**Background**

Precast concrete plants cast walls and slabs on steel pallets that circulate through the hall. At one station, workers set steel shuttering profiles by hand from a drawing and press down their magnets. The work is heavy, slow and a source of errors. We need a gantry robot that does it from CAD data and also plots contours on the pallet.

**Goals**

- Reach every place on a pallet 13.5 m long and 3.8 m wide, whose face is 625 mm above the floor.
- Handle oily profiles 60 mm wide, 70 mm high, up to 4 m long and 50 kg, and set them at any angle in plan, within 2 mm.
- Press magnet knobs with 800 N. A knob's top stands 39.5 mm above the profile when off and 21.5 mm when on.
- Go from one end of the pallet to the other in 8 s.
- With the tool raised, let goods 1.0 m high pass on the pallet.

**Constraints**

- 12 robots a year, for two-shift work in concrete dust and release oil.
- Bay: 19 m long, 8.5 m wide, 6 m high. Leave 600 mm to walk on each side of the pallet. The floor is a flat slab.
- Delivery on 13.6 m trailers; the hall crane lifts 3 t.
- Supply: 400 V three-phase and air at 6 bar. The plant provides the fence; the control cabinet is a separate order.
- EN ISO 10218 and EN ISO 13850. Neither load nor axis may fall when power or air fails. A stop button at each corner.
- Build cost at most €160,000 without cabinet.
- We are a builder of special machines with machining, sheet-metal, welding and paint shops. Foundries, forges, gear cutters, heat treaters, moulders, extruders and printing services are within a day's drive, as are the usual catalogue suppliers.

**Design reasoning**

## Loads from a 50 kg profile

I allow 1.0 t for the bridge, 0.2 t for its carriage and 0.25 t for the mast with its head. With the profile, 1.5 t travel.

- One runway, carriage at its end: (500 + 500 × 5,100/5,700) kg × 9.81 = 9.3 kN.
- Lifting: 300 kg, or 2.9 kN.
- Turning a 4 m profile: 50 × 4²/12 = 67 kg m².

## Getting over the pallet without filling the bay

The rails lie 5.7 m apart, 3.2 m above the floor. That leaves 700 mm between pallet and column feet.

| Choice | Taken | Rejected | Why |
|---|---|---|---|
| Runway | Lattice girder, three low columns 8.1 m apart | 300 mm wide-flange beam on tall columns | The beam sags 2.0 mm under 9.3 kN; the lattice gives about 0.5 mm, mostly stretch of its diagonals |
| Sideways support | Level outrigger truss on the top chord | Stays to the floor | Stays at 45° from 2.4 m up make the station 10.5 m wide |
| Long guide | Wheels on flat rails; left side guides, right side floats 4 mm each way | Profile rails | These need two 16 m tracks parallel within tenths |
| Long drive | One motor, cross shaft to both racks | A motor at each end | It costs a second servo and drive, and a fault can skew the bridge |
| Lift | One-piece mast | Telescope | The roof allows a plain mast; a telescope adds guides and play |

A girder is 16.5 m long, so it travels in two halves of 8.25 m, bolted together over the middle column. A half weighs about 1.5 t, of which the chords are 1.05 t. The rail beam on top is four lengths, levelled on bolts in 40 mm holes. This corrects the welded girder on site.

## A bridge with its load in front

The mast's axis hangs 323 mm in front of the beam's centre, so the beam is a closed tube, 200 × 300 × 8. With 4.9 kN there it twists 0.25 mrad at midspan, which moves the jaw tips 0.7 mm. Alone it would sag 0.9 mm. A truss chord 410 mm below its axis raises its second moment from 99 to about 275 × 10⁶ mm⁴ and cuts the sag to less than half; it runs under only part of the span.

The mast is also 63 mm ahead of the front wheels, so one of these carries up to 7.5 kN at rest. A hard stop with the mast down adds 300 kg × 5 m/s² × 1.6 m / 0.87 m × 0.9 = 2.5 kN. The rear wheel has only 1.8 kN to lose, so it can lift until the hook under the rack holds it. Each 120 mm wheel has two 6305 bearings. The end carriages tilt a little under load, and I count three quarters of the load on the inner bearing.

## What each axis needs and gets

| Axis | Need | Drive |
|---|---|---|
| Along pallet | 1.5 t at 2 m/s²: 3.0 kN | 27 N m × 5 × 0.95 / 42.4 mm = 3.0 kN; peak 7.5 kN |
| Across | 0.5 t at 4 m/s²: 2.0 kN | 14 × 5 × 0.95 / 31.8 mm = 2.1 kN; peak 3.7 kN |
| Lift | hold 2.9 kN | 21 × 7 × 0.95 / 31.8 mm = 4.4 kN; peak 7.9 kN |
| Turn | 67 kg m² at 4 rad/s²: 270 N m | 3.2 N m × 120 = 384 N m before losses, rated 300; peak 500 N m |

At peak thrust each 60 × 4 line shaft winds up 0.4 mm at its pinion, alike on both sides when both carry the same load.

The last turning stage is a spur pair, 22 to 66 teeth. It puts the motor beside the axis and leaves a 63 mm bore for hoses. The large gear is also the tool flange, on a crossed roller bearing.

Two spring-applied rail brakes hold the mast with 3 kN each, even if a gear or the motor's own brake fails.

## Gripping oily steel and pressing a knob

Two jaw pairs stand 250 mm apart, with the pressing ram between them. In each pair, one bore-80 cylinder draws a cam plate up 40 mm, and its slots close both jaws by 15 mm. One cylinder with a cam keeps the jaws centred; two separate cylinders wouldn't. Without friction each jaw gets 2.4 × 40 / (2 × 15) = 3.2 kN. I count on 1.7 kN, an estimate to be tested. Carbide points bite through the oil, and a rod lock keeps the grip without air.

The ram has a 50 mm bore: 1.18 kN at 6 bar, 0.95 kN rated. The gripper hangs on a sprung mount with 20 mm of travel, so it gives way when it lands hard. Its four springs give 990 N; with the gripper's weight this exceeds the ram's force.

## Twelve a year: saw, laser and weld

Patterns and dies don't pay at 12 sets. Rails, racks and guide blocks need true seats, so their weldments are stress-relieved and then ground and drilled.

| Pieces | Material | Process |
|---|---|---|
| Columns, girders, rail beams, bridge, mast | mild steel S235 | sawn tube and flats, laser- or plasma-cut plate, welded |
| End carriages, carriage | S235 | cut plate, welded; bores reamed in line |
| Axles, spacers, pinion shafts | steel C45 | turned |
| Wheels; turning gears | 42CrMo4 | turned; gears hobbed, teeth nitrided |
| Gear housing, head frame, yokes, jaw plates, slides | aluminium 6061-T6 | milled, a few from sawn bar; anodised |
| Jaws, cam plates | 42CrMo4 | milled; cam slots hardened |
| Cam guides; scrapers | phosphor bronze; brass C260 | milled; laser-cut |
| Chain trough, tray; head covers | galvanised DX51D; DC01 | laser-cut, bent |

Servos, reducers, line shafts, racks with pinions, rails, bearings, cylinders, sensors and energy chains are bought.

## Cables that follow three moves

One chain glides in a trough outside the left runway, one lies in a tray on the bridge, and one arches from the carriage to the mast. From there, cables run inside the mast. The supply cables start at a terminal box on the left runway, the air hose at the service unit beside it.

## Putting it up and keeping it going

1. Anchor the columns, 210 mm deep (the buyer must still state the slab's thickness and strength); lift on and bolt the half girders; level the rail beams; fit rails and racks.
2. Build the bridge with its carriage on trestles, crane it in and fit the hooks under the racks.
3. Slide the mast in from below and bolt on its cap and lifting drive.
4. Bolt on turning unit and gripper, built on the bench; lay chains and cables.

To change an X pinion, the hooks come off and the bridge is jacked up by at least 40 mm, because the pinion must pass over the rail.

## Check against the brief

| Target | Result | Verdict |
|---|---|---|
| Whole pallet | Axis passes its edges by 350 mm at the sides and 72 mm at the far end (42 mm where the switch trips) | met |
| 50 kg, 4 m, any angle | ±180°; drives as above | met by calculation; grip to be tested |
| Within 2 mm | One arc minute in the spur pair is 0.6 mm at a profile's end; the rail gives about 1 mm under side thrust (estimate); the beam's twist adds 0.7 mm. If all add up, 2.3 mm before rack play | not shown; the controller must correct the twist, and the rest be measured |
| 800 N on knob | 950 N; the retracted ram clears a raised knob by 2.5 mm | met |
| Contours, CAD data | Spray valve on the gripper, 1.5 l paint tank on the mast; the software that turns CAD data into moves must still be written or bought | line and software to be tested |
| 8 s end to end | 13.5/2.4 + 2.4/2, plus 0.1 s for the slow last metre: 6.9 s | met by calculation |
| 1.0 m under tool | 1,155 mm; 1,135 mm at the switch | met |
| Bay | 16.8 × 7.6 × 5.13 m | met |
| 600 mm to walk | 700 mm | met |
| Trailer, 3 t crane | 8.25 m, about 1.5 t | met |
| Nothing falls | Brakes 6 kN against 2.9 kN; rod locks, with the estimated 1.7 kN a jaw | axis met by calculation, to be tested; load not shown until the grip is tested |
| Stop buttons | One at each corner, one on the terminal box | met |
| Supply | 400 V servos, 6 bar air | met |
| EN ISO 10218, EN ISO 13850 | Safe encoders, stop buttons with two contacts; the safety controller comes with the cabinet | to be tested |
| Two shifts, dust and oil | Sealed bearings, rail scrapers, felt-greased racks | to be tested; bearing life to be worked out |
| €160,000 | Served by the single X motor, wheels on flat rails and weldments from stock sections | not costed; quotes and shop hours must be added up before release |

Still open: one rail brake alone holds the mast with hardly any margin, 3.0 kN against 2.9 kN; it is left alone only if the other one fails together with the gear or the motor's brake. Either the risk assessment allows this, or stronger rail brakes go in.

Weak spots I accept: the rack meshes follow welded frames, so they keep some play. The gripper can't pull a knob up, so the robot doesn't strip pallets.

design.py (build123d, millimetres) builds the pieces and their assembly, and ends with product, the parts list, where each made piece names the folder of its shop programs. Part 1 of 6:

FILE: design.py
"""Shuttering robot for precast concrete pallets: a four-axis gantry on two lattice runways.

The robot's X axis runs along y, its Y axis along x. Sections are (width, height, wall) or (width, thickness).
"""
from collections import namedtuple
from functools import cache
from itertools import accumulate
from math import acos, atan2, cos, degrees, hypot, pi, radians, sin, sqrt, tan

from build123d import *


Holes = namedtuple("Holes", "d spots depth up", defaults=("+Z",))
Servo = namedtuple("Servo", "flange length pilot circle screw shaft shaft_length")
Guide = namedtuple("Guide", "rail_w rail_h block_w block_l height holes thread")
Rack = namedtuple("Rack", "module side hole_h")
Chain = namedtuple("Chain", "width radius fixed moving")
SIDES = (-1, 1)


def grid(xs, ys, z=0):
    return [(x, y, z) for x in xs for y in ys]


def corners(x, y, z=0):
    return grid((-x, x), (-y, y), z)


def ring(d, count, z=0, start=0):
    return [(d / 2 * cos(radians(start + 360 * k / count)), d / 2 * sin(radians(start + 360 * k / count)), z) for k in range(count)]


def row(length, pitch):
    """Even places along a length, half a pitch from each end."""
    return [pitch * (k + 0.5) for k in range(round(length / pitch))]


# Fasteners: socket screws are 12.9, bolts 8.8; all that ride on an axis go in with medium threadlocker
PITCH = {4: 0.7, 5: 0.8, 6: 1, 8: 1.25, 10: 1.5, 12: 1.75, 16: 2, 18: 1, 20: 2.5, 24: 3}
CLEAR = {4: 4.5, 5: 5.5, 6: 6.6, 8: 9, 10: 11, 12: 13.5, 16: 17.5, 20: 22, 24: 28}
CAP_HEAD = {4: (7, 3), 5: (8.5, 4), 6: (10, 5), 8: (13, 6), 10: (16, 8), 12: (18, 10), 16: (24, 14)}  # head, key
HEXAGON = {16: (24, 10, 14.8), 20: (30, 12.5, 18), 24: (36, 15, 21.5)}  # flats, bolt head, nut
PLATE, THIN_PLATE, THICK_PLATE, SHEET = 15, 10, 20, 2
BUSH_FIT = 0.04  # a bronze bush in its reamed hole
VENT = 6  # in every closed weldment
SEAT_STOCK = 0.5  # ground off the seats of all rails, racks and guide blocks once their weldment is straightened and stress-relieved
HEM, HEM_R = 8, 2  # the other sawn and laser-cut edges are broken 0.3 by hand before they are painted or fitted, which is not drawn

# Runways
RAIL_X = 2850
PANEL = 2700
POSTS_Y = [-3100 + k * PANEL for k in range(7)]
MID_Y = POSTS_Y[3]
SECTION = 4120  # a girder travels in two halves, whose chords are butt-welded from two lengths
SECTIONS_Y = [MID_Y + k * SECTION + SIDES[k >= 0] * THIN_PLATE for k in range(-2, 2)]
GIRDER_Y = (SECTIONS_Y[0], SECTIONS_Y[-1] + SECTION)
COLUMNS_Y = POSTS_Y[::3]
COLUMN, FOOT, FOOT_T, ANCHORS = (250, 250, 8), 500, 25, corners(200, 200)
CAP, CAP_BOLTS = (400, 300), corners(165, 100)
FLANGE, LOW_WEB, TOP_WEB = (250, 12), (6, 480), (6, 240)  # H sections welded from flats
POST, POST_L = (180, 180, 6), 1000
SPLICE_POST, SPLICE_BOLT_X, SPLICE_BOLT_IN = (180, 80, 6), 70, 50  # the halves are bolted together over the middle column
WHOLE_POSTS_Y = [y for y in POSTS_Y if y != MID_Y]
SPLICE_POSTS_Y = [MID_Y + e * (THIN_PLATE + SPLICE_POST[1] / 2) for e in SIDES]
DIAGONAL, DIAGONAL_ANGLE = (100, 100, 4), 19
DIAGONAL_L = (PANEL - POST[0]) / cos(radians(DIAGONAL_ANGLE))
LOW_CHORD_Z = 960
COLUMN_L = LOW_CHORD_Z - 2 * PLATE - FOOT_T
POST_Z = LOW_CHORD_Z + LOW_WEB[1] + 2 * FLANGE[1]
TOP_CHORD_Z = POST_Z + POST_L
SEAT_Z = TOP_CHORD_Z + TOP_WEB[1] + 2 * FLANGE[1]
STIFFENER_W, SNIPE = (FLANGE[0] - LOW_WEB[0]) / 2, 15
SEAT, SEAT_BOLTS, SEAT_HOLE, SEAT_WASHER = (440, 100), grid((-175, 175), [0]), 40, (22, 72, 6)  # the wide holes let the rail beam be lined up by 10 each way
LOW_STIFFENERS_Y = [y + e * (POST[1] - THIN_PLATE) / 2 for y in COLUMNS_Y[::2] for e in SIDES] + [POSTS_Y[0] + PANEL / 2, POSTS_Y[-1] - PANEL / 2]
RAIL_BEAM, RAIL_BEAM_Z = (200, 300, 8), 2820
DECK_Z = RAIL_BEAM_Z + RAIL_BEAM[1]
TIE, TIE_L, TIE_BOLTS = (100, 100, 4), 2 * RAIL_X + RAIL_BEAM[0], corners(60, 95)
# Outside each girder an outrigger truss stiffens the top chord against the Y drive's thrust.
OUTRIGGER, STRINGER_X, STRINGER_Z = (80, 80, 3), 3750, TOP_CHORD_Z - 40
OUTRIGGER_L = STRINGER_X - OUTRIGGER[0] / 2 - RAIL_X - POST[0] / 2
RAKER, RAKER_REACH, RAKER_ANGLE = (60, 60, 3), 700, 48
RAKER_L = RAKER_REACH / cos(radians(RAKER_ANGLE))
PLAN_BRACE_REACH, PLAN_BRACE_ANGLE, PLAN_BRACE_FROM = 830, 53, 150
PLAN_BRACE_L = PLAN_BRACE_REACH / cos(radians(PLAN_BRACE_ANGLE))
TRACK_L, STRIP_L, X_LENGTH, X_SCREW_PITCH = 16000, 4000, 2000, 250
TRACK_Y = MID_Y - TRACK_L / 2
BEAM_JOINTS_Y, JOINT_SEAT = [TRACK_Y + k * STRIP_L for k in range(1, TRACK_L // STRIP_L)], 200  # a rail beam is four lengths, with a levelling seat on each side of a joint
END_BEAM_L = BEAM_JOINTS_Y[0] - GIRDER_Y[0]
SEATS_Y = WHOLE_POSTS_Y + [y + e * JOINT_SEAT for y in BEAM_JOINTS_Y for e in SIDES]
FISH_PLATE, FISH_SCREWS = (280, 220), grid((-110, -40, 40, 110), (-80, 80))
RAIL_STRIP, X_RAIL, X_RAIL_SINK = (60, THICK_PLATE - SEAT_STOCK), (50, 60), 25
RAIL_Z = DECK_Z + RAIL_STRIP[1] + X_RAIL[1]
RACK_BAR, RACK_BAR_X = (50 - SEAT_STOCK, 40), 2745
X_RACK, SMALL_RACK, RACK_SINK, RACK_SCREW_PITCH = Rack(4, 39, 12), Rack(3, 29, 9), 9, 125
X_RACK_X, X_RACK_Z = RACK_BAR_X - X_RACK.side / 2, DECK_Z + 10
PINION_TEETH, BACKLASH = 20, 0.25
STOP_POST, STOP_POST_L, BUFFER_X, STOP_GAP = (120, 120, 8), 400, 2820, 20
STOP_BASE = (180, 230)  # leads a crash into the side walls of the rail beam
STRIKER, STRIKER_L, STRIKER_FLANGE, STRIKER_SCREWS = (100, 100, 5), 235, (120, 180), corners(25, 75)  # lets an X buffer give 65 before the scraper meets the post
FLAG, FLAG_L, TRIP, Z_TRIP = (30, 10), 100, 30, 20  # a flag trips its overtravel switch so far before the buffer
SWITCH_GAP, SWITCH_NUT = 4, 4


def rack_pitch(rack):
    """Helix 19.53 degrees: the pitch along the rack is 10/3 of the module."""
    return rack.module * 10 / 3


def pinion_r(rack):
    return rack_pitch(rack) * PINION_TEETH / 2 / pi


def pinion_offset(rack):
    """From the rack's back to the pinion's axis."""
    return rack.side - rack.module + pinion_r(rack)


# Energy chains, troughs and boxes
LINK, CHAIN_H, BAND, CHAIN_END = 91, 54, 18, 25
LYING_BEND, ARCH_TAIL = 125, 70  # degrees of a lying chain's bend above its trough; the arch's length past its bend
X_CHAIN, Y_CHAIN, Z_CHAIN = Chain(188, 175, 6525, 1350), Chain(142, 150, 1070, 1420), Chain(110, 180, 850, 250)
TROUGH, TROUGH_L, TROUGH_X, TROUGH_Z = (197, 130), 900, -3100, 3058  # the X chain glides in it with 5 of side play
TROUGH_MID_Y = MID_Y + 200
TROUGH_ARMS_Y = [TROUGH_MID_Y + k * TROUGH_L for k in range(-9, 9)]  # two lengths meet on each arm
TROUGH_STUDS_X, GLIDE_SINK, END_SINK = (-40, 40), 16, 7  # no head stands proud where the chain glides
TROUGH_ROWS = (CHAIN_END - 1, TROUGH_L - CHAIN_END - 1)
TROUGH_ARM, TROUGH_ARM_L, TROUGH_ARM_FOOT, ARM_BEND = (80, 10), 260, 100, 15
TRAY, TRAY_L, TRAY_Y, TRAY_ARM, TRAY_END = (202, 60), 830, 205, (40, 10), 150
TRAYS_X = [k * TRAY_L for k in range(-3, 3)]
TRAY_ARM_L, TRAY_SCREW_IN, CABLE_SLOT, CABLE_SLOT_AT = TRAY[0] + 6, 13, 60, 150
BASE_BOX, BASE_BOX_Y, BASE_PLATE, BASE_BOX_SCREWS = (400, 400, 240), MID_Y + 500, (640, 500), corners(170, 220)
BASE_GLANDS_Y, STOP_BUTTON_AT, AIR_UNIT_AT, AIR_UNIT_SCREWS = 100, (120, 130), (-265, 0), grid([0], (-110, 110))
EARTH_AT, EARTH_WASHER, VALVE_LEAD_X = (-265, -200), (8.4, 15, 0.8), -118
BUTTON_BOX, BUTTON_Z, BUTTON_PLATE, BUTTON_SCREWS = (72, 72, 60), 1600, (130, 90), grid((-48, 48), [0])  # a stop button on each end post

# Bridge
BEAM, BEAM_L, BEAM_Z = (200, 300, 8), 5320, 3190
BEAM_MID_Z, BEAM_TOP_Z = BEAM_Z + BEAM[1] / 2, BEAM_Z + BEAM[1]
BEAM_HOLES_X, BEAM_HOLE = (-1025, 1025), 50
Y_GUIDE, Z_GUIDE, GUIDE_PITCH, GUIDE_SINK = Guide(34, 29, 70, 112, 55, 50, 12), Guide(28, 26, 60, 97, 45, 40, 10), 80, 12
Y_STRIP, Y_RAIL_L = (60, PLATE - SEAT_STOCK), 5280
DATUM_PIN, DATUM_PROUD, Y_DATUM_PITCH, Z_DATUM_PITCH = (6, 18), 5, 480, 440  # rails and blocks are pushed against these pins
Y_RAILS_Z = (BEAM_Z + Y_STRIP[0] / 2, BEAM_TOP_Z - Y_STRIP[0] / 2)
RACK_STRIP, Y_RACK_L, Y_RACK_PIECE, Y_RACK_BACK = (20, THICK_PLATE - SEAT_STOCK), 5000, 1000, 90  # the strip ends 4 short of the pinion's tips
TRUSS, TRUSS_L, TRUSS_Z, BRACE_ANGLE = (80, 80, 4), 3360, 2930, 32
BRACE_L = (BEAM_Z - TRUSS_Z) / sin(radians(BRACE_ANGLE))
STRUT, STRUTS_X = (70, 70, 5), [k * 530 for k in range(-3, 4)]
STRUT_L = BEAM_Z - TRUSS_Z - TRUSS[0] / 2
LEG, LEG_L, LEG_X, LOWER_LEG, LOWER_LEG_L = (100, 100, 5), 170, 2300, (130, 130, 5), 210
LEG_STEP_Z = BEAM_Z - LEG_L - THIN_PLATE
BEAM_BOLTS = grid([-35], (-45, 45)) + grid([245], (-110, 110))
BEAM_DOWELS, LARGE_DOWEL = grid((-35, 245), [0]), (12, 30)
BEAM_PLATE_REAR, TONGUE, Y_BUFFERS_Z = 280, (-115, 75), (-45, 45)
SHAFT_Y, SHAFT_Z = 520, X_RACK_Z + pinion_offset(X_RACK)
X_CUBE, X_NECK, X_CUBE_SCREWS = 180, 250, corners(70, 70)
CONSOLE, CONSOLE_RIB_X, CONSOLE_RIB_H = (260, 430), 105, 150
LINE_SHAFT, LINE_SHAFT_X, CLAMP_HUB, DISC_PACK = (60, 4), (110, 2510), (90, 40), 100  # its two disc packs take up what reducer and end carriage are out of line
LINE_SHAFT_L, PINION_SHAFT_X = LINE_SHAFT_X[1] - LINE_SHAFT_X[0], LINE_SHAFT_X[1] - CLAMP_HUB[1]
X_SEAT, X_JOURNAL, SMALL_SEAT, HUB_L, SHAFT_THREAD_L = 32, 35, 25, 20, 26
KEYS = {32: (10, 8, 45), 25: (8, 7, 36)}  # DIN 6885 A, by shaft
KEY_PLAY = 0.04  # a hub's keyway is D10
FLANGE_BEARING, FLANGE_BEARING_SCREWS, BEARING_RING_L = 117, corners(46, 46), 45  # UCF 207
OVAL_BEARING, OVAL_BEARING_SCREWS = (156, 96), grid((-65, 65), [0])
BEARING_BRIDGE, BEARING_ARM_L = (190, 70), 95  # carries the pinion shaft's second bearing; a key passes above and below it
LUBRICATOR_X, LUBRICATOR_SCREWS = -1750, grid((-60, 60), [0])
FELT = 40
SHAFT_WASHERS = {32: (45, 11, 5), 25: (32, 9, 3)}  # by shaft: across, bore, thick

# End carriages
CHEEK_X, CHEEK_T = BEAM_L / 2 + PLATE, THICK_PLATE
CAR_Y, CAR_Z = (-250, 800), (RAIL_Z + 4, 3320)
CHEEK_LOW_Z, LUG_Z, LUG_W, CHEEK_SLOPE = 3140, 3050, 120, 55
NOSE_Z = CAR_Z[1] - CHEEK_SLOPE
WHEEL, WHEEL_W, WHEEL_IN, WHEEL_GAP = 120, 40, 90, 60
WHEELS_Y, WHEEL_Z = (CAR_Y[0] + WHEEL_IN, CAR_Y[1] - WHEEL_IN), RAIL_Z + WHEEL / 2
OUTER_CHEEK_X = RAIL_X + WHEEL_GAP / 2
BEARING, BEARING_SHOULDER = (25, 62, 17), 55  # 6305-2RS
BEARING_SEAT = BEARING[1] - 0.015  # M7, as the outer ring turns under the load
SPACER, WHEEL_PLAY = (32, 25.2), 0.4  # the play, on each side, is for the welded cheeks
INNER_SPACER_L, OUTER_SPACER_L = WHEEL_W - 2 * BEARING[2], (WHEEL_GAP - WHEEL_W) / 2 - WHEEL_PLAY
AXLE_HEAD, AXLE_SCREWS = (64, 8), grid((-22, 22), [0])
NOSE_X, SHELF, FOLLOWER, FOLLOWER_W, FOLLOWER_STUD = (CHEEK_X, 2915), (130, 70), 35, 18, 16  # KRE 35
FOLLOWER_COLLAR, FOLLOWER_THROW = 20, 1  # turning the eccentric collar sets a roller to the rail
FOLLOWER_X = X_RAIL[0] / 2 + FOLLOWER / 2
SCRAPER, SCRAPER_SCREW_X, SCRAPER_EAR, RUNNING_GAP = (90, 26, 5), 18, 20, 0.4  # scrapers and hooks are set with a feeler gauge
GAUGE_PLAY = 4  # the right end carriage floats across its rail
HOOK, HOOK_L, HOOK_SCREWS = (40, 30), 90, (-25, 25)
HOOK_Z = X_RACK_Z - HOOK[1] / 2 - RUNNING_GAP
X_SWITCH_Z, X_BUFFER_Z = 3075, 3440
X_BUFFER, Y_BUFFER, SMALL_BUFFER = (100, 100, 12), (50, 60, 10), (40, 40, 8)  # across, long, stud
BULKHEADS_Y = (CAR_Y[0] + 2 * WHEEL_IN, CAR_Y[1] - 2 * WHEEL_IN)
HORN_W, HORN_CORNER, HORN_RIB, HORN_RIB_X = 120, 30, (130, 160), 30
CHAIN_ARM, CHAIN_ARM_L, CHAIN_ARM_FOOT, CHAIN_ARM_SCREWS = (120, 10), 320, 190, grid((-40, 40), (3240, 3290))
CHAIN_ARM_Z = TROUGH_Z + SHEET + 2 * X_CHAIN.radius
CAR_X = (CHEEK_X + CHEEK_T, OUTER_CHEEK_X)
X_CHAIN_FIXED_Y = TROUGH_MID_Y - CHAIN_END
X_CHAIN_LOOP_Y = X_CHAIN_FIXED_Y - X_CHAIN.fixed
X_CHAIN_MOVING_Y = X_CHAIN_LOOP_Y + X_CHAIN.moving
X_RANGE = [MID_Y + e * (TRACK_L / 2 + STOP_GAP - STRIKER_L - 2 * THIN_PLATE - X_BUFFER[1]) - y for e, y in zip(SIDES, BULKHEADS_Y)]

# Servos: flanges to IEC 60072
X_SERVO, Y_SERVO, C_SERVO = Servo(190, 400, 180, 215, 12, 38, 80), Servo(142, 290, 130, 165, 10, 32, 58), Servo(80, 220, 70, 90, 6, 19, 35)
Z_SERVO = Y_SERVO._replace(length=400)  # the mast with 50 kg takes two thirds of its rated torque
X_RATIO, Y_RATIO, Z_RATIO, C_REDUCER_RATIO = 5, 5, 7, 40
SERVO_FLANGE_T, PLUG_H, CLAMP_WALL, CLAMP_SCREW_IN = 14, 45, 16, 16

# Carriage; x is measured from the mast's axis
CARRIAGE_X = -480
CARRIAGE_W, CARRIAGE_Z = 700, (3110, 3610)
CARRIAGE_BACK = SEAT_STOCK - Y_STRIP[1] - Y_GUIDE.height
CARRIAGE_FRONT = CARRIAGE_BACK - THICK_PLATE
Y_BLOCK_X, Z_BLOCK_X, Z_BLOCKS_Z = 290, 45, (3175, 3545)
Y_LAND, Z_LAND_W = (125, 90), 170  # ground lands: four behind the plate for the Y blocks, one before it for the Z blocks and brakes
Z_FACE_Y = CARRIAGE_FRONT + SEAT_STOCK
BRAKE_L, BRAKE_Z, BRAKE_PORT_Y = 130, 3420, 28  # two rail brakes hold the mast whatever its drive does
BRAKE_VALVE_AT, BRAKE_VALVE_SCREWS, BRAKE_VALVE_PORTS_X = (130, 50, CARRIAGE_Z[1]), grid((-36, 36), [0]), (-12, 12)
CARRIAGE_LEG_X, CARRIAGE_LEG_Z = (-320, -230, -100), (2860, 2760)
Y_STROKE = BEAM_L - CARRIAGE_W - 2 * Y_BUFFER[1]
Y_RANGE = [-Y_STROKE / 2 - CARRIAGE_X, Y_STROKE / 2 - CARRIAGE_X]
Y_DRIVE_X, Y_DRIVE_Y, Y_REDUCER_L, Y_REDUCER_SCREWS = -40, Y_RACK_BACK - pinion_offset(SMALL_RACK), 140, corners(52, 52)
Y_PINION_Z = BEAM_TOP_Z + RACK_STRIP[1] + SMALL_RACK.side / 2
DRIVE_BOSS, DECK_REAR, DECK_TAB = 80, 115, (220, 290)
TRAY_Z = BEAM_TOP_Z + TRAY_ARM[1]
Y_CHAIN_LOOP_X = TRAY_END + Y_CHAIN.fixed
Y_CHAIN_MOVING_X = Y_CHAIN_LOOP_X - Y_CHAIN.moving - CARRIAGE_X
CHAIN_POST, CHAIN_SEAT = (60, 60, 4), (80, 160)
CHAIN_POST_L = TRAY_Z + SHEET + 2 * Y_CHAIN.radius - THIN_PLATE - CARRIAGE_Z[1]
BOX, BOX_AT, BOX_SCREWS = (210, 300, 335), (-210, -270, 3220), grid((-50, 70), (35, 115))
BOX_GLANDS, BOX_SOCKETS_Z, BOX_WALL, DOOR_T = grid((-45, -10, 25, 60), [110], BOX[2]), (70, 170, 240), 1.5, 12
BOX_SHELF, BOX_RIB, BOX_RIBS_X = (220, 170), (160, 330), (-295, -120)
SCANNER, SCANNER_AT, SCANNER_SCREWS, SCANNER_LENS = (80, 100, 230), (-165, 2830), grid((-22, 22), [-52]), (16, 76)  # its lens lies outside the circle that the head sweeps
DUCT, DUCT_L, DUCT_AT, DUCT_HOLE_Z, SMALL_HOLE = (100, 80, 4), 190, (-180, 2800), 2880, 25
Z_BRACKET_X, Z_BRACKET, Z_DRIVE_Z, Z_CUBE, Z_NECK, Z_REDUCER_SCREWS = 135, (290, 300), 3200, 140, 260, corners(84, 50)
Z_BRACKET_HOLE, Z_RIB, Z_RIB_Z, Z_FELT_RISE = 104, 100, 3300, 90
ARCH_ARM, ARCH_ARM_L, ARCH_POST_Y = (60, 60, 4), 300, CARRIAGE_FRONT - 170
ARCH_POST, ARCH_POST_L, ARCH_X, ARCH_SEAT_Z, ARCH_SEAT = (140, 60, 6), 360, -320, 3960, (160, 200)
ARCH_HOLES_X, ARCH_HOLE_Z = (-29, 29), 3730  # cables from the Y chain enter by the left one, those from the box by the right
Z_CHAIN_X, Z_CHAIN_Y, Z_CHAIN_FIXED_Z, CHAIN_PLATE = -345, -385, 4020, (150, 280)
Z_CHAIN_LOOP_Z = Z_CHAIN_FIXED_Z + Z_CHAIN.fixed
Z_CHAIN_MOVING_Z = Z_CHAIN_LOOP_Z - Z_CHAIN.moving
Y_SWITCH_X = 320

# Mast; x and y are measured from its axis
MAST, Z_STRIP, Z_RAIL_L, Z_RACK_L, Z_RACK_Z = (150, 150, 6), (50, PLATE - SEAT_STOCK), 1760, 1500, 3000
MAST_Y = Z_FACE_Y - Z_GUIDE.height - Z_STRIP[1] - MAST[1] / 2
Z_RANGE = [-1100, 100]
MAST_Z = (2520, CARRIAGE_Z[1] - Z_RANGE[0] + Y_BUFFER[1] - PLATE)
LUG_TOP_Z = CARRIAGE_Z[0] - Z_RANGE[1] - SMALL_BUFFER[1]
Z_RAIL_Z = MAST_Z[1] - Z_RAIL_L
Z_BUFFER_Y, MAST_CAP_REAR, MAST_CAP_SCREWS = CARRIAGE_BACK - THICK_PLATE / 2 - MAST_Y, 168, corners(45, 45)
FALL_BUFFERS = grid((-40, 40), [Z_BUFFER_Y])
MAST_LUG, LUG_RIB_X = (90, 100), 25
Z_PINION_X = MAST[0] / 2 + RACK_STRIP[1] + SMALL_RACK.side / 2
Z_DRIVE_Y = MAST_Y + SMALL_RACK.hole_h - pinion_offset(SMALL_RACK)
HOOD, HOOD_L, HOOD_Z, HOOD_ANGLE = (80, 80, 3), 170, 3980, 35
CABLE_HOLE, HOOD_HOLES_Z, MOTOR_HOLE_Z, TANK_HOLE_Z = 50, (HOOD_Z - 30, HOOD_Z + 30), 3120, 2900
TANK, TANK_R, TANK_AT, TANK_SCREWS_Z = (100, 220), 25, (140, -10, 2590), (2570, 2840)

# Turning unit, inside
C_MODULE, C_TEETH, C_FACE = 3, (66, 22), 25
C_OFFSET = C_MODULE * sum(C_TEETH) / 2
HOUSING, HOUSING_H, HOUSING_R, HOUSING_NOSE, NOSE_R = 230, 93, 25, (116, 185), 12
HOUSING_Z = MAST_Z[0] - PLATE - HOUSING_H
GEAR_ROOM, GEAR_ROOM_H, RING_RELIEF, HOSE_BORE, MAST_FOOT_FRONT = 212, 41, 128, 63, -85
ROLLER_RING, RING_SPLIT, RING_CIRCLES, RING_SINK = (80, 165, 22), 123, (97, 148), 5.5  # RU124
RING_SEAT = ROLLER_RING[1] + 0.15
HOUSING_SCREWS, LID_SCREWS = corners(97, 55), corners(95, 95) + grid((-42, 42), [-170])
HOUSING_DOWELS = grid((-97, 97), [0])
C_PILOT, C_REDUCER_L, C_REDUCER_SCREWS = 80, 235, corners(47, 30)
C_PILOT_L, C_PILOT_SEAT = 20, C_PILOT + 0.8  # a set screw in the housing's nose pushes the pinion into mesh before the reducer is screwed tight
SEAL, LID_T, LID_SINK, COUNTERBORE = (160, 185, 10), 15, 7, 12
TOOL_Z, TOOL_CIRCLE, TOOL_THREAD_L, TOOL_DOWEL, TOOL_DOWEL_L, TOOL_RECESS = 2390, 125, 24, 10, 14, 4  # ISO 9409-1-125-6-M10
TOOL_SEAT, TOOL_PILOT, TOOL_PILOT_L, DOWEL_L = SEAL[0] + 0.2, 80, 8, 20
C_TEETH_Z, C_WHEEL_H, C_WHEEL_SINK, C_PINION_L = 35, HOUSING_Z + GEAR_ROOM_H - TOOL_Z, 28, 46
C_FLANGE, C_SPIGOT, C_PINION_DOWEL = 50, (25, 4), (6, 12)  # the reducer's output, ISO 9409-1-40-7-M6: the pinion is bolted to it without play
C_PINION_DOWEL_AT, *C_PINION_SCREWS = ring(40, 8)
NIPPLES = [((0, -HOUSING_NOSE[1], 25), "-Y"), ((0, HOUSING / 2, GEAR_ROOM_H + ROLLER_RING[2] / 2), "+Y")]  # grease for the teeth and for the roller ring
NIPPLE_THREAD_L = 14
SENSOR, SENSOR_Y, SENSOR_Z, SENSOR_SCREWS_Z = (56, 165), -262, 2408, (HOUSING_Z + 60, HOUSING_Z + 80)  # both look down outside the circle that the head sweeps
SENSOR_ARM, SENSOR_ARM_Y, ARM_SCREWS_Y, LASER_H, LASER_HOOD_H = (40, 6), (-226, -130), -147, 125, 100
SENSOR_TAB, SENSOR_SCREW_Y, SENSOR_LENS = (10, 60), 48, 30

# Head
HEAD, COVER_T, COVER_R, COVER_GAP = (430, 260, 329), 1.5, 2, 1
FRAME, FRAME_T, FRAME_SIDE, FRAME_H = (HEAD[0] - 2 * COVER_T, HEAD[1] - 2 * COVER_T), 20, 200, 194
HEAD_TOP_Z = TOOL_Z + TOOL_RECESS
FLOOR_Z = HEAD_TOP_Z - 2 * FRAME_T - FRAME_H
SIDES_X = [s * (FRAME[0] - FRAME_T) / 2 for s in SIDES]
FRAME_SCREWS, FRAME_DOWELS, FRAME_DOWEL = grid(SIDES_X, (-75, 0, 75)), grid(SIDES_X, (-38, 38)), (10, 30)
DOWEL_SLOT = 4  # longer than its dowel is thick
COVER_SCREWS_Y, COVER_SCREWS_Z, FRONT_SCREWS_X = 40, (2220, 2335), (-137, 137)
WINDOW, WINDOW_Z, PANE_T = (80, 155), 2200, 3
EYE, EYE_Z, SLIT, SLIT_AT = (60, 44), 2115, (22, 90), (-100, 2275)
EYE_LENS_X, EYE_TILT = -18, 14  # the profile sensor looks down past the ram at the top of a gripped profile
EYE_SCREWS, HOSE_HOLE, HOSE_HOLES = grid((-20, 20), [-108]), 44, grid((-60, 60), [-98]) + [(0, 104, 0)]
VALVES, VALVES_Y, VALVE_SCREWS = (220, 70, 80), -25, grid((-100, 100), [0])
GRIP_BEAM, FLOAT_GAP, FLOAT = (380, 160, 25), 60, 20
GRIP_BEAM_Z = FLOOR_Z - FLOAT_GAP - GRIP_BEAM[2]
# The sprung mount runs on two shafts in long ball bushings. Four shoulder screws, free in their holes, only carry it.
FLOAT_SHAFTS, FLOAT_SHAFT, FLOAT_SHAFT_L = grid((-150, 150), [0]), 30, 260
FLOAT_SHAFT_FIT = 0.08  # the chilled shafts are shrunk into the bare, warmed beam
BALL_BUSH, BALL_BUSH_FLANGE, BALL_BUSH_SCREWS = (52, 182), (82, 10), ring(67, 4, 0, 45)
FLOAT_PINS, PIN, PIN_HEAD, PIN_HOLE, FLOAT_BUFFERS = corners(170, 62), 16, (24, 11), 18, grid((-55, 55), [0])
SPRING, SPRING_WIRE, SPRING_COILS, SPRING_FREE, SPRING_POCKET = 32, 3.5, 8, 100, 10  # 990 N together: with the gripper's weight, more than the ram gives
SPRING_FITTED, SPRING_SEAT = FLOAT_GAP + SPRING_POCKET, SPRING + 2
CONTACT, CONTACT_SCREWS = (40, 26, 12), grid((-30, -15), [0])  # it loses the head of a shoulder screw when the mount has risen 5
CONTACT_AT = (FLOAT_PINS[-1][0] - PIN_HEAD[0] / 2 - 2, FLOAT_PINS[-1][1])
JAW_X = 125
JAW_CYLINDER, JAW_CYLINDER_L, JAW_CYLINDER_SCREWS, ROD, JAW_STROKE = 96, 155, corners(36, 36), 20, 40  # bore 80 with rod lock; ISO 21287 mounting
ROD_LOCK_L, JAW_PISTON_T = 70, 20
SLEEVE, SLEEVES, SLEEVE_SEAT = (12.4, 15, 6), JAW_CYLINDER_SCREWS[::3], 3.2  # centre a jaw cylinder on the beam and on its yoke
RAM_CYLINDER, RAM_CYLINDER_L, RAM_SCREWS, RAM_STROKE = 65, 206, corners(23.25, 23.25), 100  # ISO 15552, bore 50
RAM_PAD, RAM_PAD_L, RAM_COLLAR, RAM_THREAD_L, RAM_ROD_OUT = 44, 70, (60, 16), 32, 37
YOKE = (126, 230, 20)
YOKE_Z = GRIP_BEAM_Z - JAW_CYLINDER_L - YOKE[2]
YOKE_SCREWS, YOKE_DOWELS, YOKE_DOWEL = corners(48, (YOKE[1] - PLATE) / 2), corners(28, (YOKE[1] - PLATE) / 2), (6, 30)
JAW_PLATE_W, JAW_PLATE_KNEE_Z, JAW_PLATE_STEP, JAW_PLATE_CHANNEL = 150, 1790, 5, 32
JAW_LUG, JAW_LUG_R, JAW_SWITCH_Z, JAW_SWITCH_NUT = 96, 11, 1767, 38
JAW_RODS_X, JAW_ROD_Z, JAW_ROD_SEAT, JAW_ROD, JAW_ROD_FIT = (-54, 54), 1810, 9, 20, 0.03  # f7, shut in between the jaw plates
DRIFT_HOLE = 12  # to push a rod out of its seat
JAW_ROD_L = YOKE[1] - 2 * (PLATE - JAW_ROD_SEAT) - 1
JAW_BUSH, JAW_BUSH_L = 25, 20  # one at each end of a slide's bore; H7 once pressed in
# The cam pin lies between the guide rods and the teeth, so that a slide hardly cocks.
CAM, CAM_TOE, CAM_PIN, CAM_PIN_L, CAM_SLOT_Z, CAM_PIN_Z = (92, 128, 20), 52, 10, 60, 12, 1781
CAM_Z = CAM_PIN_Z - CAM_SLOT_Z - JAW_STROKE
# The cam plate runs between two greased gibs, set to it with a feeler gauge, which keep side loads off the piston rod
CAM_GUIDE, CAM_GUIDE_PLAY, CAM_GUIDE_SCREWS, CAM_GUIDE_SINK = (CAM[2], 50, 68), 0.05, grid([0], (-11, 11)), (14, 14)
CAM_GUIDES = grid([0], [s * (CAM[0] + CAM_GUIDE[1]) / 2 for s in SIDES])
JAW_OPEN, JAW_TRAVEL = 86, 15  # between the teeth, for profiles 60 wide
SLIDE, SLIDE_Z, SLIDE_PIN_Y, SLIDE_FORK, SLIDE_NECK, SLIDE_HEEL = (150, 80, 75), 1755, 14, (20.4, 46), (70, 35), 4
JAW, JAW_Y, JAW_SCREWS = (70, 75), (29, 60), grid((-19, 19), [44])
CAM_SCREW_AT = ((SLIDE_FORK[0] + SLIDE_NECK[0]) / 4, SLIDE_PIN_Y)
INSERT, INSERT_PROUD, INSERTS_X, INSERT_DROP, INSERT_SINK = (12, 12), 2, (-20, 20), 42, 12  # carbide points, which bite through release oil just under a profile's top edge
SLIDE_Y = JAW_OPEN / 2 - JAW_Y[0] + INSERT_PROUD
JAW_TIP_Z = SLIDE_Z - JAW[1]
RAM_IN = GRIP_BEAM_Z - RAM_CYLINDER_L - RAM_ROD_OUT - RAM_PAD_L - JAW_TIP_Z
RAM_RANGE = [RAM_IN - RAM_STROKE, RAM_IN]
PLOT_ARM, PLOT_ARM_L, PLOT_SCREWS_X, PLOT_VALVE_SCREWS = (40, 10), 305, (-11, 11), (15, 45)
PLOT_ARM_Z = GRIP_BEAM_Z + GRIP_BEAM[2] - PLOT_ARM_L

# What it works on
PALLET, PALLET_Z, PALLET_FRAME, SUPPORT_ANCHORS = (3800, 13500), 625, 260, grid([0], (-125, 125))
PALLET_SHEET, PALLET_BEAM, PALLET_RIB, PALLET_RIB_PITCH, EDGE_FORM = 8, (120, 12), (60, 160), 900, (50, 70)
PROFILE, PROFILE_L, KNOB, KNOBS_X, MAGNET_LIFT = (60, 70, 3), 2980, (45, 21.5), (-1000, 0, 1000), 18
PROFILES = [(0, 2400, 0), (-1460, 3925, 90), (1460, 3925, 90), (0, 5450, 0), (0, 8300, 0), (0, 9825, 90), (0, 11350, 0)]  # x, y, angle
LAID_PROFILES = [(-1460, -200, 90), (1460, -200, 90)]  # their magnets are still off

# Cables that run in the chains: name, diameter, colour
ORANGE, GREEN, BLUE_HOSE, GREY_CABLE, CLEAR_HOSE, EARTH_WIRE = [f"{colour} plastic" for colour in ("#e8641e", "#3c9a46", "#2a62c8", "#2b2b2e", "#d8d8cc", "#9bbf2a")]
TO_BRIDGE = [("X switch", 5, GREY_CABLE), ("lubricator", 6, GREY_CABLE), ("X power", 18, ORANGE), ("X encoder", 9, GREEN)]
TO_MAST = [("air", 10, BLUE_HOSE), ("bus", 10, GREY_CABLE), ("C power", 11, ORANGE), ("C encoder", 9, GREEN)]
TO_CARRIAGE = [("Y power", 14, ORANGE), ("Y encoder", 9, GREEN), ("Z power", 16, ORANGE), ("Z encoder", 9, GREEN)]
TO_SENSORS = [("camera", 6, GREY_CABLE), ("laser", 5, GREY_CABLE)]
LOOM = TO_BRIDGE + TO_MAST + TO_CARRIAGE


def lanes(cables):
    """Each cable's place across a chain, 2 apart."""
    edges = [0, *accumulate(d + 2 for _, d, _ in cables)]
    return {name: (a + b - edges[-1]) / 2 for (name, _, _), a, b in zip(cables, edges, edges[1:])}


X_LANES, Y_LANES, Z_LANES = lanes(LOOM), lanes(TO_MAST + TO_CARRIAGE), lanes(TO_MAST + TO_SENSORS)


# ---------------------------------------------------------------- features that many pieces share

WAYS = {"+X": (1, 0, 0), "-X": (-1, 0, 0), "+Y": (0, 1, 0), "-Y": (0, -1, 0), "+Z": (0, 0, 1), "-Z": (0, 0, -1)}
UPWARD = (Align.CENTER, Align.CENTER, Align.MIN)
DOWNWARD = (Align.CENTER, Align.CENTER, Align.MAX)
CUT = Mode.SUBTRACT


def way(sign, axis):
    return ("+" if sign > 0 else "-") + axis


def at(x=0, y=0, z=0, up="+Z", along=None):
    """A place whose z points up that way and whose x points along."""
    along = along or ("+Y" if up[1] == "X" else "+X")
    return Location(Plane((x, y, z), x_dir=WAYS.get(along, along), z_dir=WAYS.get(up, up)))


def moved(spots, x=0, y=0, z=0):
    return [(a + x, b + y, c + z) for a, b, c in spots]


def drill(d, spots, depth, up="+Z"):
    """Holes that enter at spots, on a face that looks up that way."""
    with Locations(*[at(*spot, up) for spot in spots]):
        Cylinder(d / 2, depth, align=DOWNWARD, mode=CUT)


def through(d, spots, thickness):
    drill(d, spots, thickness, "-Z")


def boss(d, spots, height, up="+Z"):
    with Locations(*[at(*spot, up) for spot in spots]):
        Cylinder(d / 2, height, align=UPWARD)


def block(x, y, z, mode=Mode.ADD):
    """A block between pairs of coordinates; a single number is a size about the middle."""
    x, y, z = [v if isinstance(v, tuple) else (-v / 2, v / 2) for v in (x, y, z)]
    with Locations((sum(x) / 2, sum(y) / 2, sum(z) / 2)):
        Box(abs(x[1] - x[0]), abs(y[1] - y[0]), abs(z[1] - z[0]), mode=mode)


def outline(points, radius=0, plane=Plane.XY):
    area = sum(a[0] * b[1] - a[1] * b[0] for a, b in zip(points, points[1:] + points[:1]))
    with BuildSketch(plane, mode=Mode.PRIVATE) as face:
        Polygon(*(points if area > 0 else points[::-1]), align=None)
        if radius:
            fillet(face.vertices(), radius)
    return face.sketch


def panel(w, h, radius=0, x=0, y=0, z=0):
    return outline([(x - w / 2, y - h / 2), (x + w / 2, y - h / 2), (x + w / 2, y + h / 2), (x - w / 2, y + h / 2)], radius, Plane.XY.offset(z))


def octagon(w, cut, z=0):
    a, b = w / 2, w / 2 - cut
    return outline([(b, -a), (a, -b), (a, b), (b, a), (-b, a), (-a, b), (-a, -b), (-b, -a)], 0, Plane.XY.offset(z))


def hexagon(flats, z=0):
    return outline([spot[:2] for spot in ring(flats / cos(pi / 6), 6)], 0, Plane.XY.offset(z))


def lathed(points, mode=Mode.ADD):
    """Revolves (diameter, z) points about z."""
    revolve(outline([(d / 2, z) for d, z in points], 0, Plane.XZ), Axis.Z, mode=mode)


def flat_bar(section, length):
    extrude(panel(*section), amount=length)


def tube(section, length, mitres=(0, 0)):
    """A hollow section along z with outer corners of two walls; mitres lean its ends toward +x."""
    w, h, wall = section
    extra = w if any(mitres) else 0
    with BuildSketch(Plane.XY.offset(-extra), mode=Mode.PRIVATE) as hollow:
        RectangleRounded(w, h, 2 * wall)
        RectangleRounded(w - 2 * wall, h - 2 * wall, wall, mode=CUT)
    extrude(hollow.sketch, amount=length + 2 * extra)
    if extra:
        for z, angle, keep in zip((0, length), mitres, (Keep.TOP, Keep.BOTTOM)):
            split(bisect_by=Plane((0, 0, z), z_dir=(-tan(radians(angle)), 0, 1)), keep=keep)


def vent(section, z):
    drill(VENT, [(0, section[1] / 2, z)], section[2], "+Y")


def gusset(a, b, toe=20):
    return outline([(0, 0), (a, 0), (a, toe), (toe, b), (0, b)])


def folded_u(width, height, length, t, radius):
    """Sheet bent to a U along y, its underside on z = 0."""
    with BuildSketch(Plane.XZ, mode=Mode.PRIVATE) as u:
        with Locations((0, height)):
            RectangleRounded(width, 2 * height, radius + t)
            RectangleRounded(width - 2 * t, 2 * height - 2 * t, radius, mode=CUT)
        split(bisect_by=Plane.XZ.offset(-height), keep=Keep.TOP)
    extrude(u.sketch, amount=-length)


def hemmed_u(width, height, length):
    """Its upper edges are hemmed outward, for chain and hands."""
    r = HEM_R + SHEET
    folded_u(width, height - r, length, SHEET, SHEET)
    with BuildSketch(Plane.XZ, mode=Mode.PRIVATE) as hems:
        with Locations(*[(s * (width / 2 + HEM_R), height - r) for s in SIDES]):
            Circle(r)
            Circle(HEM_R, mode=CUT)
            Rectangle(2 * r, r, align=(Align.CENTER, Align.MAX), mode=CUT)
        with Locations(*[(s * (width / 2 + 2 * HEM_R + SHEET / 2), height - r - HEM / 2) for s in SIDES]):
            Rectangle(SHEET, HEM)
    extrude(hems.sketch, amount=length, dir=(0, 1, 0))


def bent_arm(section, length, foot):
    """Drawn upside down: its load lies on z = 0, and its foot bears on x = 0."""
    w, t = section
    with BuildSketch(Plane.XZ, mode=Mode.PRIVATE) as side:
        Polygon((0, 0), (length, 0), (length, t), (t, t), (t, foot), (0, foot), align=None)
        for corner, radius in (((0, 0), ARM_BEND + t), ((t, t), ARM_BEND)):
            fillet(side.vertices().sort_by_distance(corner)[0], radius)
    extrude(side.sketch, amount=w / 2, both=True)


def slot(length, width, x, y, z, depth, angle=0):
    """Cuts a round-ended slot upward from z."""
    with BuildSketch(Plane.XY.offset(z), mode=Mode.PRIVATE) as opening:
        with Locations((x, y)):
            SlotOverall(length, width, rotation=angle)
    extrude(opening.sketch, amount=depth, mode=CUT)


def key_top(d):
    """How far a key stands from the axis of its shaft."""
    return d / 2 + 0.4 * KEYS[d][1]


def key_seat(d, z):
    """The seat of a key on the +y side of a shaft, its middle at z."""
    w, h, length = KEYS[d]
    with BuildSketch(Plane((0, key_top(d) - h, z), x_dir=(0, 0, 1), z_dir=(0, 1, 0)), mode=Mode.PRIVATE) as seat:
        SlotOverall(length, w)
    extrude(seat.sketch, amount=h, mode=CUT)


def keyed_bore(d, z0, z1):
    drill(d, [(0, 0, z1)], z1 - z0)
    block(KEYS[d][0] + KEY_PLAY, (0, key_top(d) + 0.4), (z0, z1), CUT)


def toothed(r, module, teeth, pressure, backlash, z=0, turn=0):
    """Involute teeth on a pitch radius r; one tooth lies turn degrees from +x."""
    base, root, tip = r * cos(pressure), r - 1.25 * module, r + module
    involute = lambda angle: tan(angle) - angle
    half = lambda q: (pi * r / teeth - backlash) / 2 / r + involute(pressure) - involute(acos(min(base / q, 1)))
    start = max(base, root)
    edges = []
    for k in range(teeth):
        point = lambda q, side, step=0: Vector(q, 0, z).rotate(Axis.Z, turn + 360 * (k + step) / teeth + side * degrees(half(q)))
        flank = (start, (2 * start + tip) / 3, tip)
        edges += [Edge.make_three_point_arc(*[point(q, side) for q in flank]) for side in SIDES]
        edges += [Edge.make_line(point(tip, -1), point(tip, 1)), Edge.make_line(point(root, 1), point(root, -1, 1))]
        edges += [Edge.make_line(point(root, side), point(start, side)) for side in SIDES if start > root]
    face = Face(Wire(edges))
    return face if face.normal_at().Z > 0 else -face


def threads(*patterns, pitch=None):
    """The tapped holes of a bought piece."""
    return [{"male": False, "d": h.d, "pitch": pitch or PITCH[h.d], "from": list(spot), "to": list(Vector(spot) - Vector(WAYS[h.up]) * h.depth)} for h in patterns for spot in h.spots]


def stud(d, z0, z1, pitch=None):
    return [{"male": True, "d": d, "pitch": pitch or PITCH[d], "from": [0, 0, z0], "to": [0, 0, z1]}]


# ---------------------------------------------------------------- runways

def make_column():
    with BuildPart() as column:
        tube(COLUMN, COLUMN_L)
        vent(COLUMN, 60)
    return column.part


def make_column_foot():
    with BuildPart() as foot:
        extrude(panel(FOOT, FOOT, 20), amount=FOOT_T)
        through(CLEAR[24], ANCHORS, FOOT_T)
    return foot.part


def make_column_cap():
    """One on each column, and one under each end of a girder."""
    with BuildPart() as cap:
        extrude(panel(*CAP, 10), amount=PLATE)
        through(CLEAR[20], CAP_BOLTS, PLATE)
    return cap.part


def make_splice_shoe():
    """Half a bearing plate, under each half of a girder at the middle column."""
    with BuildPart() as shoe:
        extrude(panel(CAP[0], CAP[1] / 2 - THIN_PLATE, 10, y=(CAP[1] / 2 + THIN_PLATE) / 2), amount=PLATE)
        through(CLEAR[20], CAP_BOLTS[1::2], PLATE)
    return shoe.part


def splice_bolts(web):
    return corners(SPLICE_BOLT_X, web[1] / 2 - SPLICE_BOLT_IN)


def splice_plate(web):
    """Closes a chord where the halves of a girder meet."""
    extrude(panel(FLANGE[0], web[1] + 2 * FLANGE[1], 3), amount=THIN_PLATE)
    through(CLEAR[16], splice_bolts(web), THIN_PLATE)


def make_low_splice_plate():
    with BuildPart() as plate:
        splice_plate(LOW_WEB)
    return plate.part


def make_top_splice_plate():
    with BuildPart() as plate:
        splice_plate(TOP_WEB)
    return plate.part


def make_chord_flange():
    with BuildPart() as flange:
        flat_bar(FLANGE, SECTION)
    return flange.part


def make_low_web():
    with BuildPart() as web:
        flat_bar(LOW_WEB, SECTION)
    return web.part


def make_top_web():
    with BuildPart() as web:
        flat_bar(TOP_WEB, SECTION)
    return web.part


def stiffener_outline(height):
    """Its inner corners clear the chord's fillet welds."""
    h = height / 2
    return outline([(SNIPE, -h), (STIFFENER_W, -h), (STIFFENER_W, h), (SNIPE, h), (0, h - SNIPE), (0, SNIPE - h)])


def make_low_stiffener():
    with BuildPart() as stiffener:
        extrude(stiffener_outline(LOW_WEB[1]), amount=THIN_PLATE)
    return stiffener.part


def make_top_stiffener():
    with BuildPart() as stiffener:
        extrude(stiffener_outline(TOP_WEB[1]), amount=THIN_PLATE)
    return stiffener.part


def make_post():
    with BuildPart() as post:
        tube(POST, POST_L)
        vent(POST, POST_L / 2)
    return post.part


def make_splice_post():
    with BuildPart() as post:
        tube(SPLICE_POST, POST_L)
        vent(SPLICE_POST, POST_L / 2)
    return post.part


def make_diagonal():
    with BuildPart() as diagonal:
        tube(DIAGONAL, DIAGONAL_L, (DIAGONAL_ANGLE, DIAGONAL_ANGLE))
        vent(DIAGONAL, 100)
    return diagonal.part


def make_stringer():
    with BuildPart() as stringer:
        tube(OUTRIGGER, SECTION)
    return stringer.part


def make_outrigger():
    with BuildPart() as arm:
        tube(OUTRIGGER, OUTRIGGER_L)
        vent(OUTRIGGER, OUTRIGGER_L / 2)
    return arm.part


def make_raker():
    with BuildPart() as raker:
        tube(RAKER, RAKER_L, (RAKER_ANGLE, RAKER_ANGLE - 90))
        vent(RAKER, 100)
    return raker.part


def make_plan_brace():
    with BuildPart() as brace:
        tube(RAKER, PLAN_BRACE_L, (PLAN_BRACE_ANGLE, PLAN_BRACE_ANGLE))
    return brace.part


def make_girder_seat():
    with BuildPart() as seat:
        extrude(panel(*SEAT, 10), amount=PLATE)
        through(SEAT_HOLE, SEAT_BOLTS, PLATE)
    return seat.part


def make_beam_seat():
    """Takes the two bolts by which the rail beam is levelled."""
    with BuildPart() as seat:
        extrude(panel(*SEAT, 10), amount=THICK_PLATE)
        through(20, SEAT_BOLTS, THICK_PLATE)
    return seat.part


def fish_holes(joint, length, side):
    """The threads for a fish plate, in the wall on that side."""
    drill(8, [(side * RAIL_BEAM[0] / 2, y, joint + z) for z, y, _ in FISH_SCREWS if 0 < joint + z < length], RAIL_BEAM[2], way(side, "X"))


def make_rail_beam():
    with BuildPart() as beam:
        tube(RAIL_BEAM, STRIP_L)
        for joint in (0, STRIP_L):
            fish_holes(joint, STRIP_L, -1)
    return beam.part


def make_end_rail_beam():
    with BuildPart() as beam:
        tube(RAIL_BEAM, END_BEAM_L)
        fish_holes(0, END_BEAM_L, 1)
    return beam.part


def make_fish_plate():
    """Lines up two lengths of a rail beam, and passes the X drive's thrust from one to the next."""
    with BuildPart() as plate:
        extrude(panel(*FISH_PLATE, 10), amount=THIN_PLATE)
        through(CLEAR[8], FISH_SCREWS, THIN_PLATE)
    return plate.part


def make_rail_beam_end():
    with BuildPart() as end:
        extrude(panel(*RAIL_BEAM[:2], 10), amount=THICK_PLATE)
        through(16, TIE_BOLTS, THICK_PLATE)
        through(VENT, [(0, -120, 0)], THICK_PLATE)
    return end.part


def make_tie():
    with BuildPart() as tie:
        tube(TIE, TIE_L)
    return tie.part


def make_tie_plate():
    with BuildPart() as plate:
        extrude(panel(*RAIL_BEAM[:2], 10), amount=THIN_PLATE)
        through(CLEAR[16], TIE_BOLTS, THIN_PLATE)
    return plate.part


def tapped_strip(section, length, pitch, d):
    flat_bar(section, length)
    drill(d, [(0, section[1] / 2, z) for z in row(length, pitch)], section[1], "+Y")


def make_rail_strip():
    with BuildPart() as strip:
        tapped_strip(RAIL_STRIP, STRIP_L, X_SCREW_PITCH, 12)
    return strip.part


def make_rack_bar():
    with BuildPart() as bar:
        flat_bar(RACK_BAR, STRIP_L)
        y = X_RACK_Z + X_RACK.hole_h - DECK_Z - RACK_BAR[1] / 2
        drill(8, [(RACK_BAR[0] / 2, y, z) for z in row(STRIP_L, RACK_SCREW_PITCH)], 22, "+X")
    return bar.part


def make_stop_base():
    with BuildPart() as base:
        extrude(panel(*STOP_BASE, 10), amount=THICK_PLATE)
    return base.part


def make_stop_post():
    with BuildPart() as post:
        tube(STOP_POST, STOP_POST_L)
        vent(STOP_POST, 40)
        drill(8, [(x, STOP_POST[1] / 2, X_BUFFER_Z - DECK_Z - THICK_PLATE + z) for x, z, _ in STRIKER_SCREWS], STOP_POST[2], "+Y")
    return post.part


def make_striker():
    """Reaches over the nose of an end carriage to its buffer."""
    with BuildPart() as striker:
        tube(STRIKER, STRIKER_L)
        vent(STRIKER, STRIKER_L / 2)
    return striker.part

def make_striker_flange():
    with BuildPart() as flange:
        extrude(panel(*STRIKER_FLANGE, 10), amount=THIN_PLATE)
        through(CLEAR[8], STRIKER_SCREWS, THIN_PLATE)
    return flange.part


def make_end_plate():
    """Closes a stop post or a striker."""
    with BuildPart() as plate:
        extrude(panel(*STOP_POST[:2], 12), amount=THIN_PLATE)
    return plate.part


def make_flag():
    with BuildPart() as flag:
        flat_bar(FLAG, FLAG_L)
    return flag.part


def chain_screws(chain):
    return [s * (chain.width - BAND) / 2 for s in SIDES]


def tray_screws(tray):
    return [s * (tray[0] / 2 - TRAY_SCREW_IN) for s in SIDES]


def make_trough_arm():
    with BuildPart() as arm:
        bent_arm(TROUGH_ARM, TROUGH_ARM_L, TROUGH_ARM_FOOT)
        middle, rows = -TROUGH_X - RAIL_X - RAIL_BEAM[0] / 2, (-CHAIN_END, CHAIN_END)
        through(6, moved(grid(chain_screws(X_CHAIN), rows), middle), TROUGH_ARM[1])
        through(CLEAR[6], moved(grid(TROUGH_STUDS_X, rows), middle), TROUGH_ARM[1])
    return arm.part


def make_trough():
    """Guides both runs of the X chain. Its windows lie between the chain's side bands; they let dirt fall through and the cables out."""
    with BuildPart() as trough:
        hemmed_u(*TROUGH, TROUGH_L - 2)
        through(6, grid(TROUGH_STUDS_X, TROUGH_ROWS), SHEET)
        through(CLEAR[6], grid(chain_screws(X_CHAIN), TROUGH_ROWS), SHEET)
        for y in (CABLE_SLOT_AT - 1, TROUGH_L - CABLE_SLOT_AT - 1):
            extrude(panel(X_CHAIN.width - 2 * BAND, CABLE_SLOT, 6, y=y), amount=SHEET, mode=CUT)
    return trough.part


def make_button_plate():
    with BuildPart() as plate:
        extrude(panel(*BUTTON_PLATE, 5), amount=THIN_PLATE)
        through(6, BUTTON_SCREWS, THIN_PLATE)
    return plate.part


def make_box_plate():
    with BuildPart() as plate:
        extrude(panel(*BASE_PLATE, 10), amount=THIN_PLATE)
        through(8, BASE_BOX_SCREWS + moved(AIR_UNIT_SCREWS, *AIR_UNIT_AT) + [(*EARTH_AT, 0)], THIN_PLATE)
    return plate.part


# ---------------------------------------------------------------- bridge

def make_bridge_beam():
    with BuildPart() as beam:
        tube(BEAM, BEAM_L)
        drill(BEAM_HOLE, [(-BEAM[0] / 2, 0, BEAM_L / 2 + x) for x in BEAM_HOLES_X], BEAM[2], "-X")
        drill(8, [(BEAM[0] / 2, 0, BEAM_L / 2 + LUBRICATOR_X + x) for x, _, _ in LUBRICATOR_SCREWS], BEAM[2], "+X")
    return beam.part


def make_beam_plate():
    """Bolts the beam to an end carriage. The guide blocks slide on past its tongue, which carries two Y buffers."""
    with BuildPart() as plate:
        front, h, (tip, half) = -PLATE, BEAM[1] / 2, TONGUE
        extrude(outline([(front, -h), (BEAM_PLATE_REAR, -h), (BEAM_PLATE_REAR, h), (front, h), (front, half), (tip, half), (tip, -half), (front, -half)], 8), amount=PLATE)
        through(CLEAR[16], BEAM_BOLTS, PLATE)
        through(LARGE_DOWEL[0], BEAM_DOWELS, PLATE)
        through(Y_BUFFER[2], grid([CARRIAGE_BACK - THICK_PLATE / 2], Y_BUFFERS_Z), PLATE)
    return plate.part


def datum_spots(guide, section, length, pitch):
    """On a strip's ground face, beside its rail."""
    return [((guide.rail_w + DATUM_PIN[0]) / 2, section[1] / 2, z) for z in row(length, pitch)]


Y_DATUMS, Z_DATUMS = datum_spots(Y_GUIDE, Y_STRIP, Y_RAIL_L, Y_DATUM_PITCH), datum_spots(Z_GUIDE, Z_STRIP, Z_RAIL_L, Z_DATUM_PITCH)


def make_y_strip():
    with BuildPart() as strip:
        tapped_strip(Y_STRIP, Y_RAIL_L, GUIDE_PITCH, 8)
        drill(DATUM_PIN[0], Y_DATUMS, Y_STRIP[1], "+Y")
    return strip.part


def make_y_rack_strip():
    with BuildPart() as strip:
        tapped_strip(RACK_STRIP, Y_RACK_L, RACK_SCREW_PITCH, 8)
    return strip.part


def make_truss_chord():
    with BuildPart() as chord:
        tube(TRUSS, TRUSS_L, (BRACE_ANGLE / 2, -BRACE_ANGLE / 2))
        vent(TRUSS, TRUSS_L / 2)
    return chord.part


def make_truss_brace():
    with BuildPart() as brace:
        tube(TRUSS, BRACE_L, (BRACE_ANGLE / 2, BRACE_ANGLE - 90))
    return brace.part


def make_truss_strut():
    with BuildPart() as strut:
        tube(STRUT, STRUT_L)
        vent(STRUT, STRUT_L / 2)
    return strut.part


def make_bridge_leg():
    with BuildPart() as leg:
        tube(LEG, LEG_L)
        vent(LEG, 40)
    return leg.part


def make_lower_leg():
    with BuildPart() as leg:
        tube(LOWER_LEG, LOWER_LEG_L)
        vent(LOWER_LEG, 40)
    return leg.part


def make_leg_plate():
    """Closes a lower leg, above and below."""
    with BuildPart() as plate:
        extrude(panel(*LOWER_LEG[:2], 2 * LOWER_LEG[2]), amount=THIN_PLATE)
    return plate.part


def make_console():
    """The X reducer hangs under it; its origin is on the motor's axis."""
    with BuildPart() as console:
        extrude(panel(*CONSOLE, 5, y=BEAM[0] + CONSOLE[1] / 2 - SHAFT_Y), amount=PLATE)
        through(CLEAR[12], X_CUBE_SCREWS, PLATE)
    return console.part


def make_console_rib():
    with BuildPart() as rib:
        extrude(gusset(CONSOLE[1] - 20, CONSOLE_RIB_H), amount=THIN_PLATE)
    return rib.part


def make_tray_arm():
    with BuildPart() as arm:
        flat_bar(TRAY_ARM, TRAY_ARM_L)
        drill(6, [(0, TRAY_ARM[1] / 2, TRAY_ARM_L / 2 + u) for u in tray_screws(TRAY) + chain_screws(Y_CHAIN)], TRAY_ARM[1], "+Y")
    return arm.part


def make_tray():
    """A U with a row of screw holes near each end, and slots that drain it and let cables out."""
    with BuildPart() as tray:
        length, end = TRAY_L - 2, TRAY_END - 1
        hemmed_u(*TRAY, length)
        through(CLEAR[6], grid(tray_screws(TRAY) + chain_screws(Y_CHAIN), (end, length - end)), SHEET)
        for y in (end + CABLE_SLOT_AT, length - end - CABLE_SLOT_AT):
            slot(TRAY[0] - 40, CABLE_SLOT, 0, y, 0, SHEET)
    return tray.part


X_SEAT_Z = RACK_BAR_X - X_RACK.side - PINION_SHAFT_X
PINION_SHAFT_L = X_SEAT_Z + X_RACK.side + HUB_L - 1
PINION_SHAFT_PROFILE = [(0, 0), (X_JOURNAL - 2, 0), (X_JOURNAL, 1), (X_JOURNAL, X_SEAT_Z), (X_SEAT, X_SEAT_Z), (X_SEAT, PINION_SHAFT_L - 1), (X_SEAT - 2, PINION_SHAFT_L), (0, PINION_SHAFT_L)]
X_KEY_Z = (X_SEAT_Z + PINION_SHAFT_L) / 2


def make_pinion_shaft():
    """Runs in two flange bearings; the line shaft is clamped on its plain end."""
    with BuildPart() as shaft:
        lathed(PINION_SHAFT_PROFILE)
        drill(10, [(0, 0, PINION_SHAFT_L)], SHAFT_THREAD_L)
        key_seat(X_SEAT, X_KEY_Z)
    return shaft.part


def washer_profile(shaft):
    across, bore, thick = SHAFT_WASHERS[shaft]
    return [(bore, 0), (across, 0), (across, thick), (bore, thick)]


def make_large_shaft_washer():
    with BuildPart() as washer:
        lathed(washer_profile(X_SEAT))
    return washer.part


def make_small_shaft_washer():
    with BuildPart() as washer:
        lathed(washer_profile(SMALL_SEAT))
    return washer.part


# ---------------------------------------------------------------- end carriages; their cheeks are drawn in y and z

def cheek_top(y0, y1, *between):
    """The upper edge of a cheek from y1 to y0, sloping down to a nose at both ends."""
    return [(y1, NOSE_Z), (y1 - CHEEK_SLOPE, CAR_Z[1]), *between, (y0 + CHEEK_SLOPE, CAR_Z[1]), (y0, NOSE_Z)]
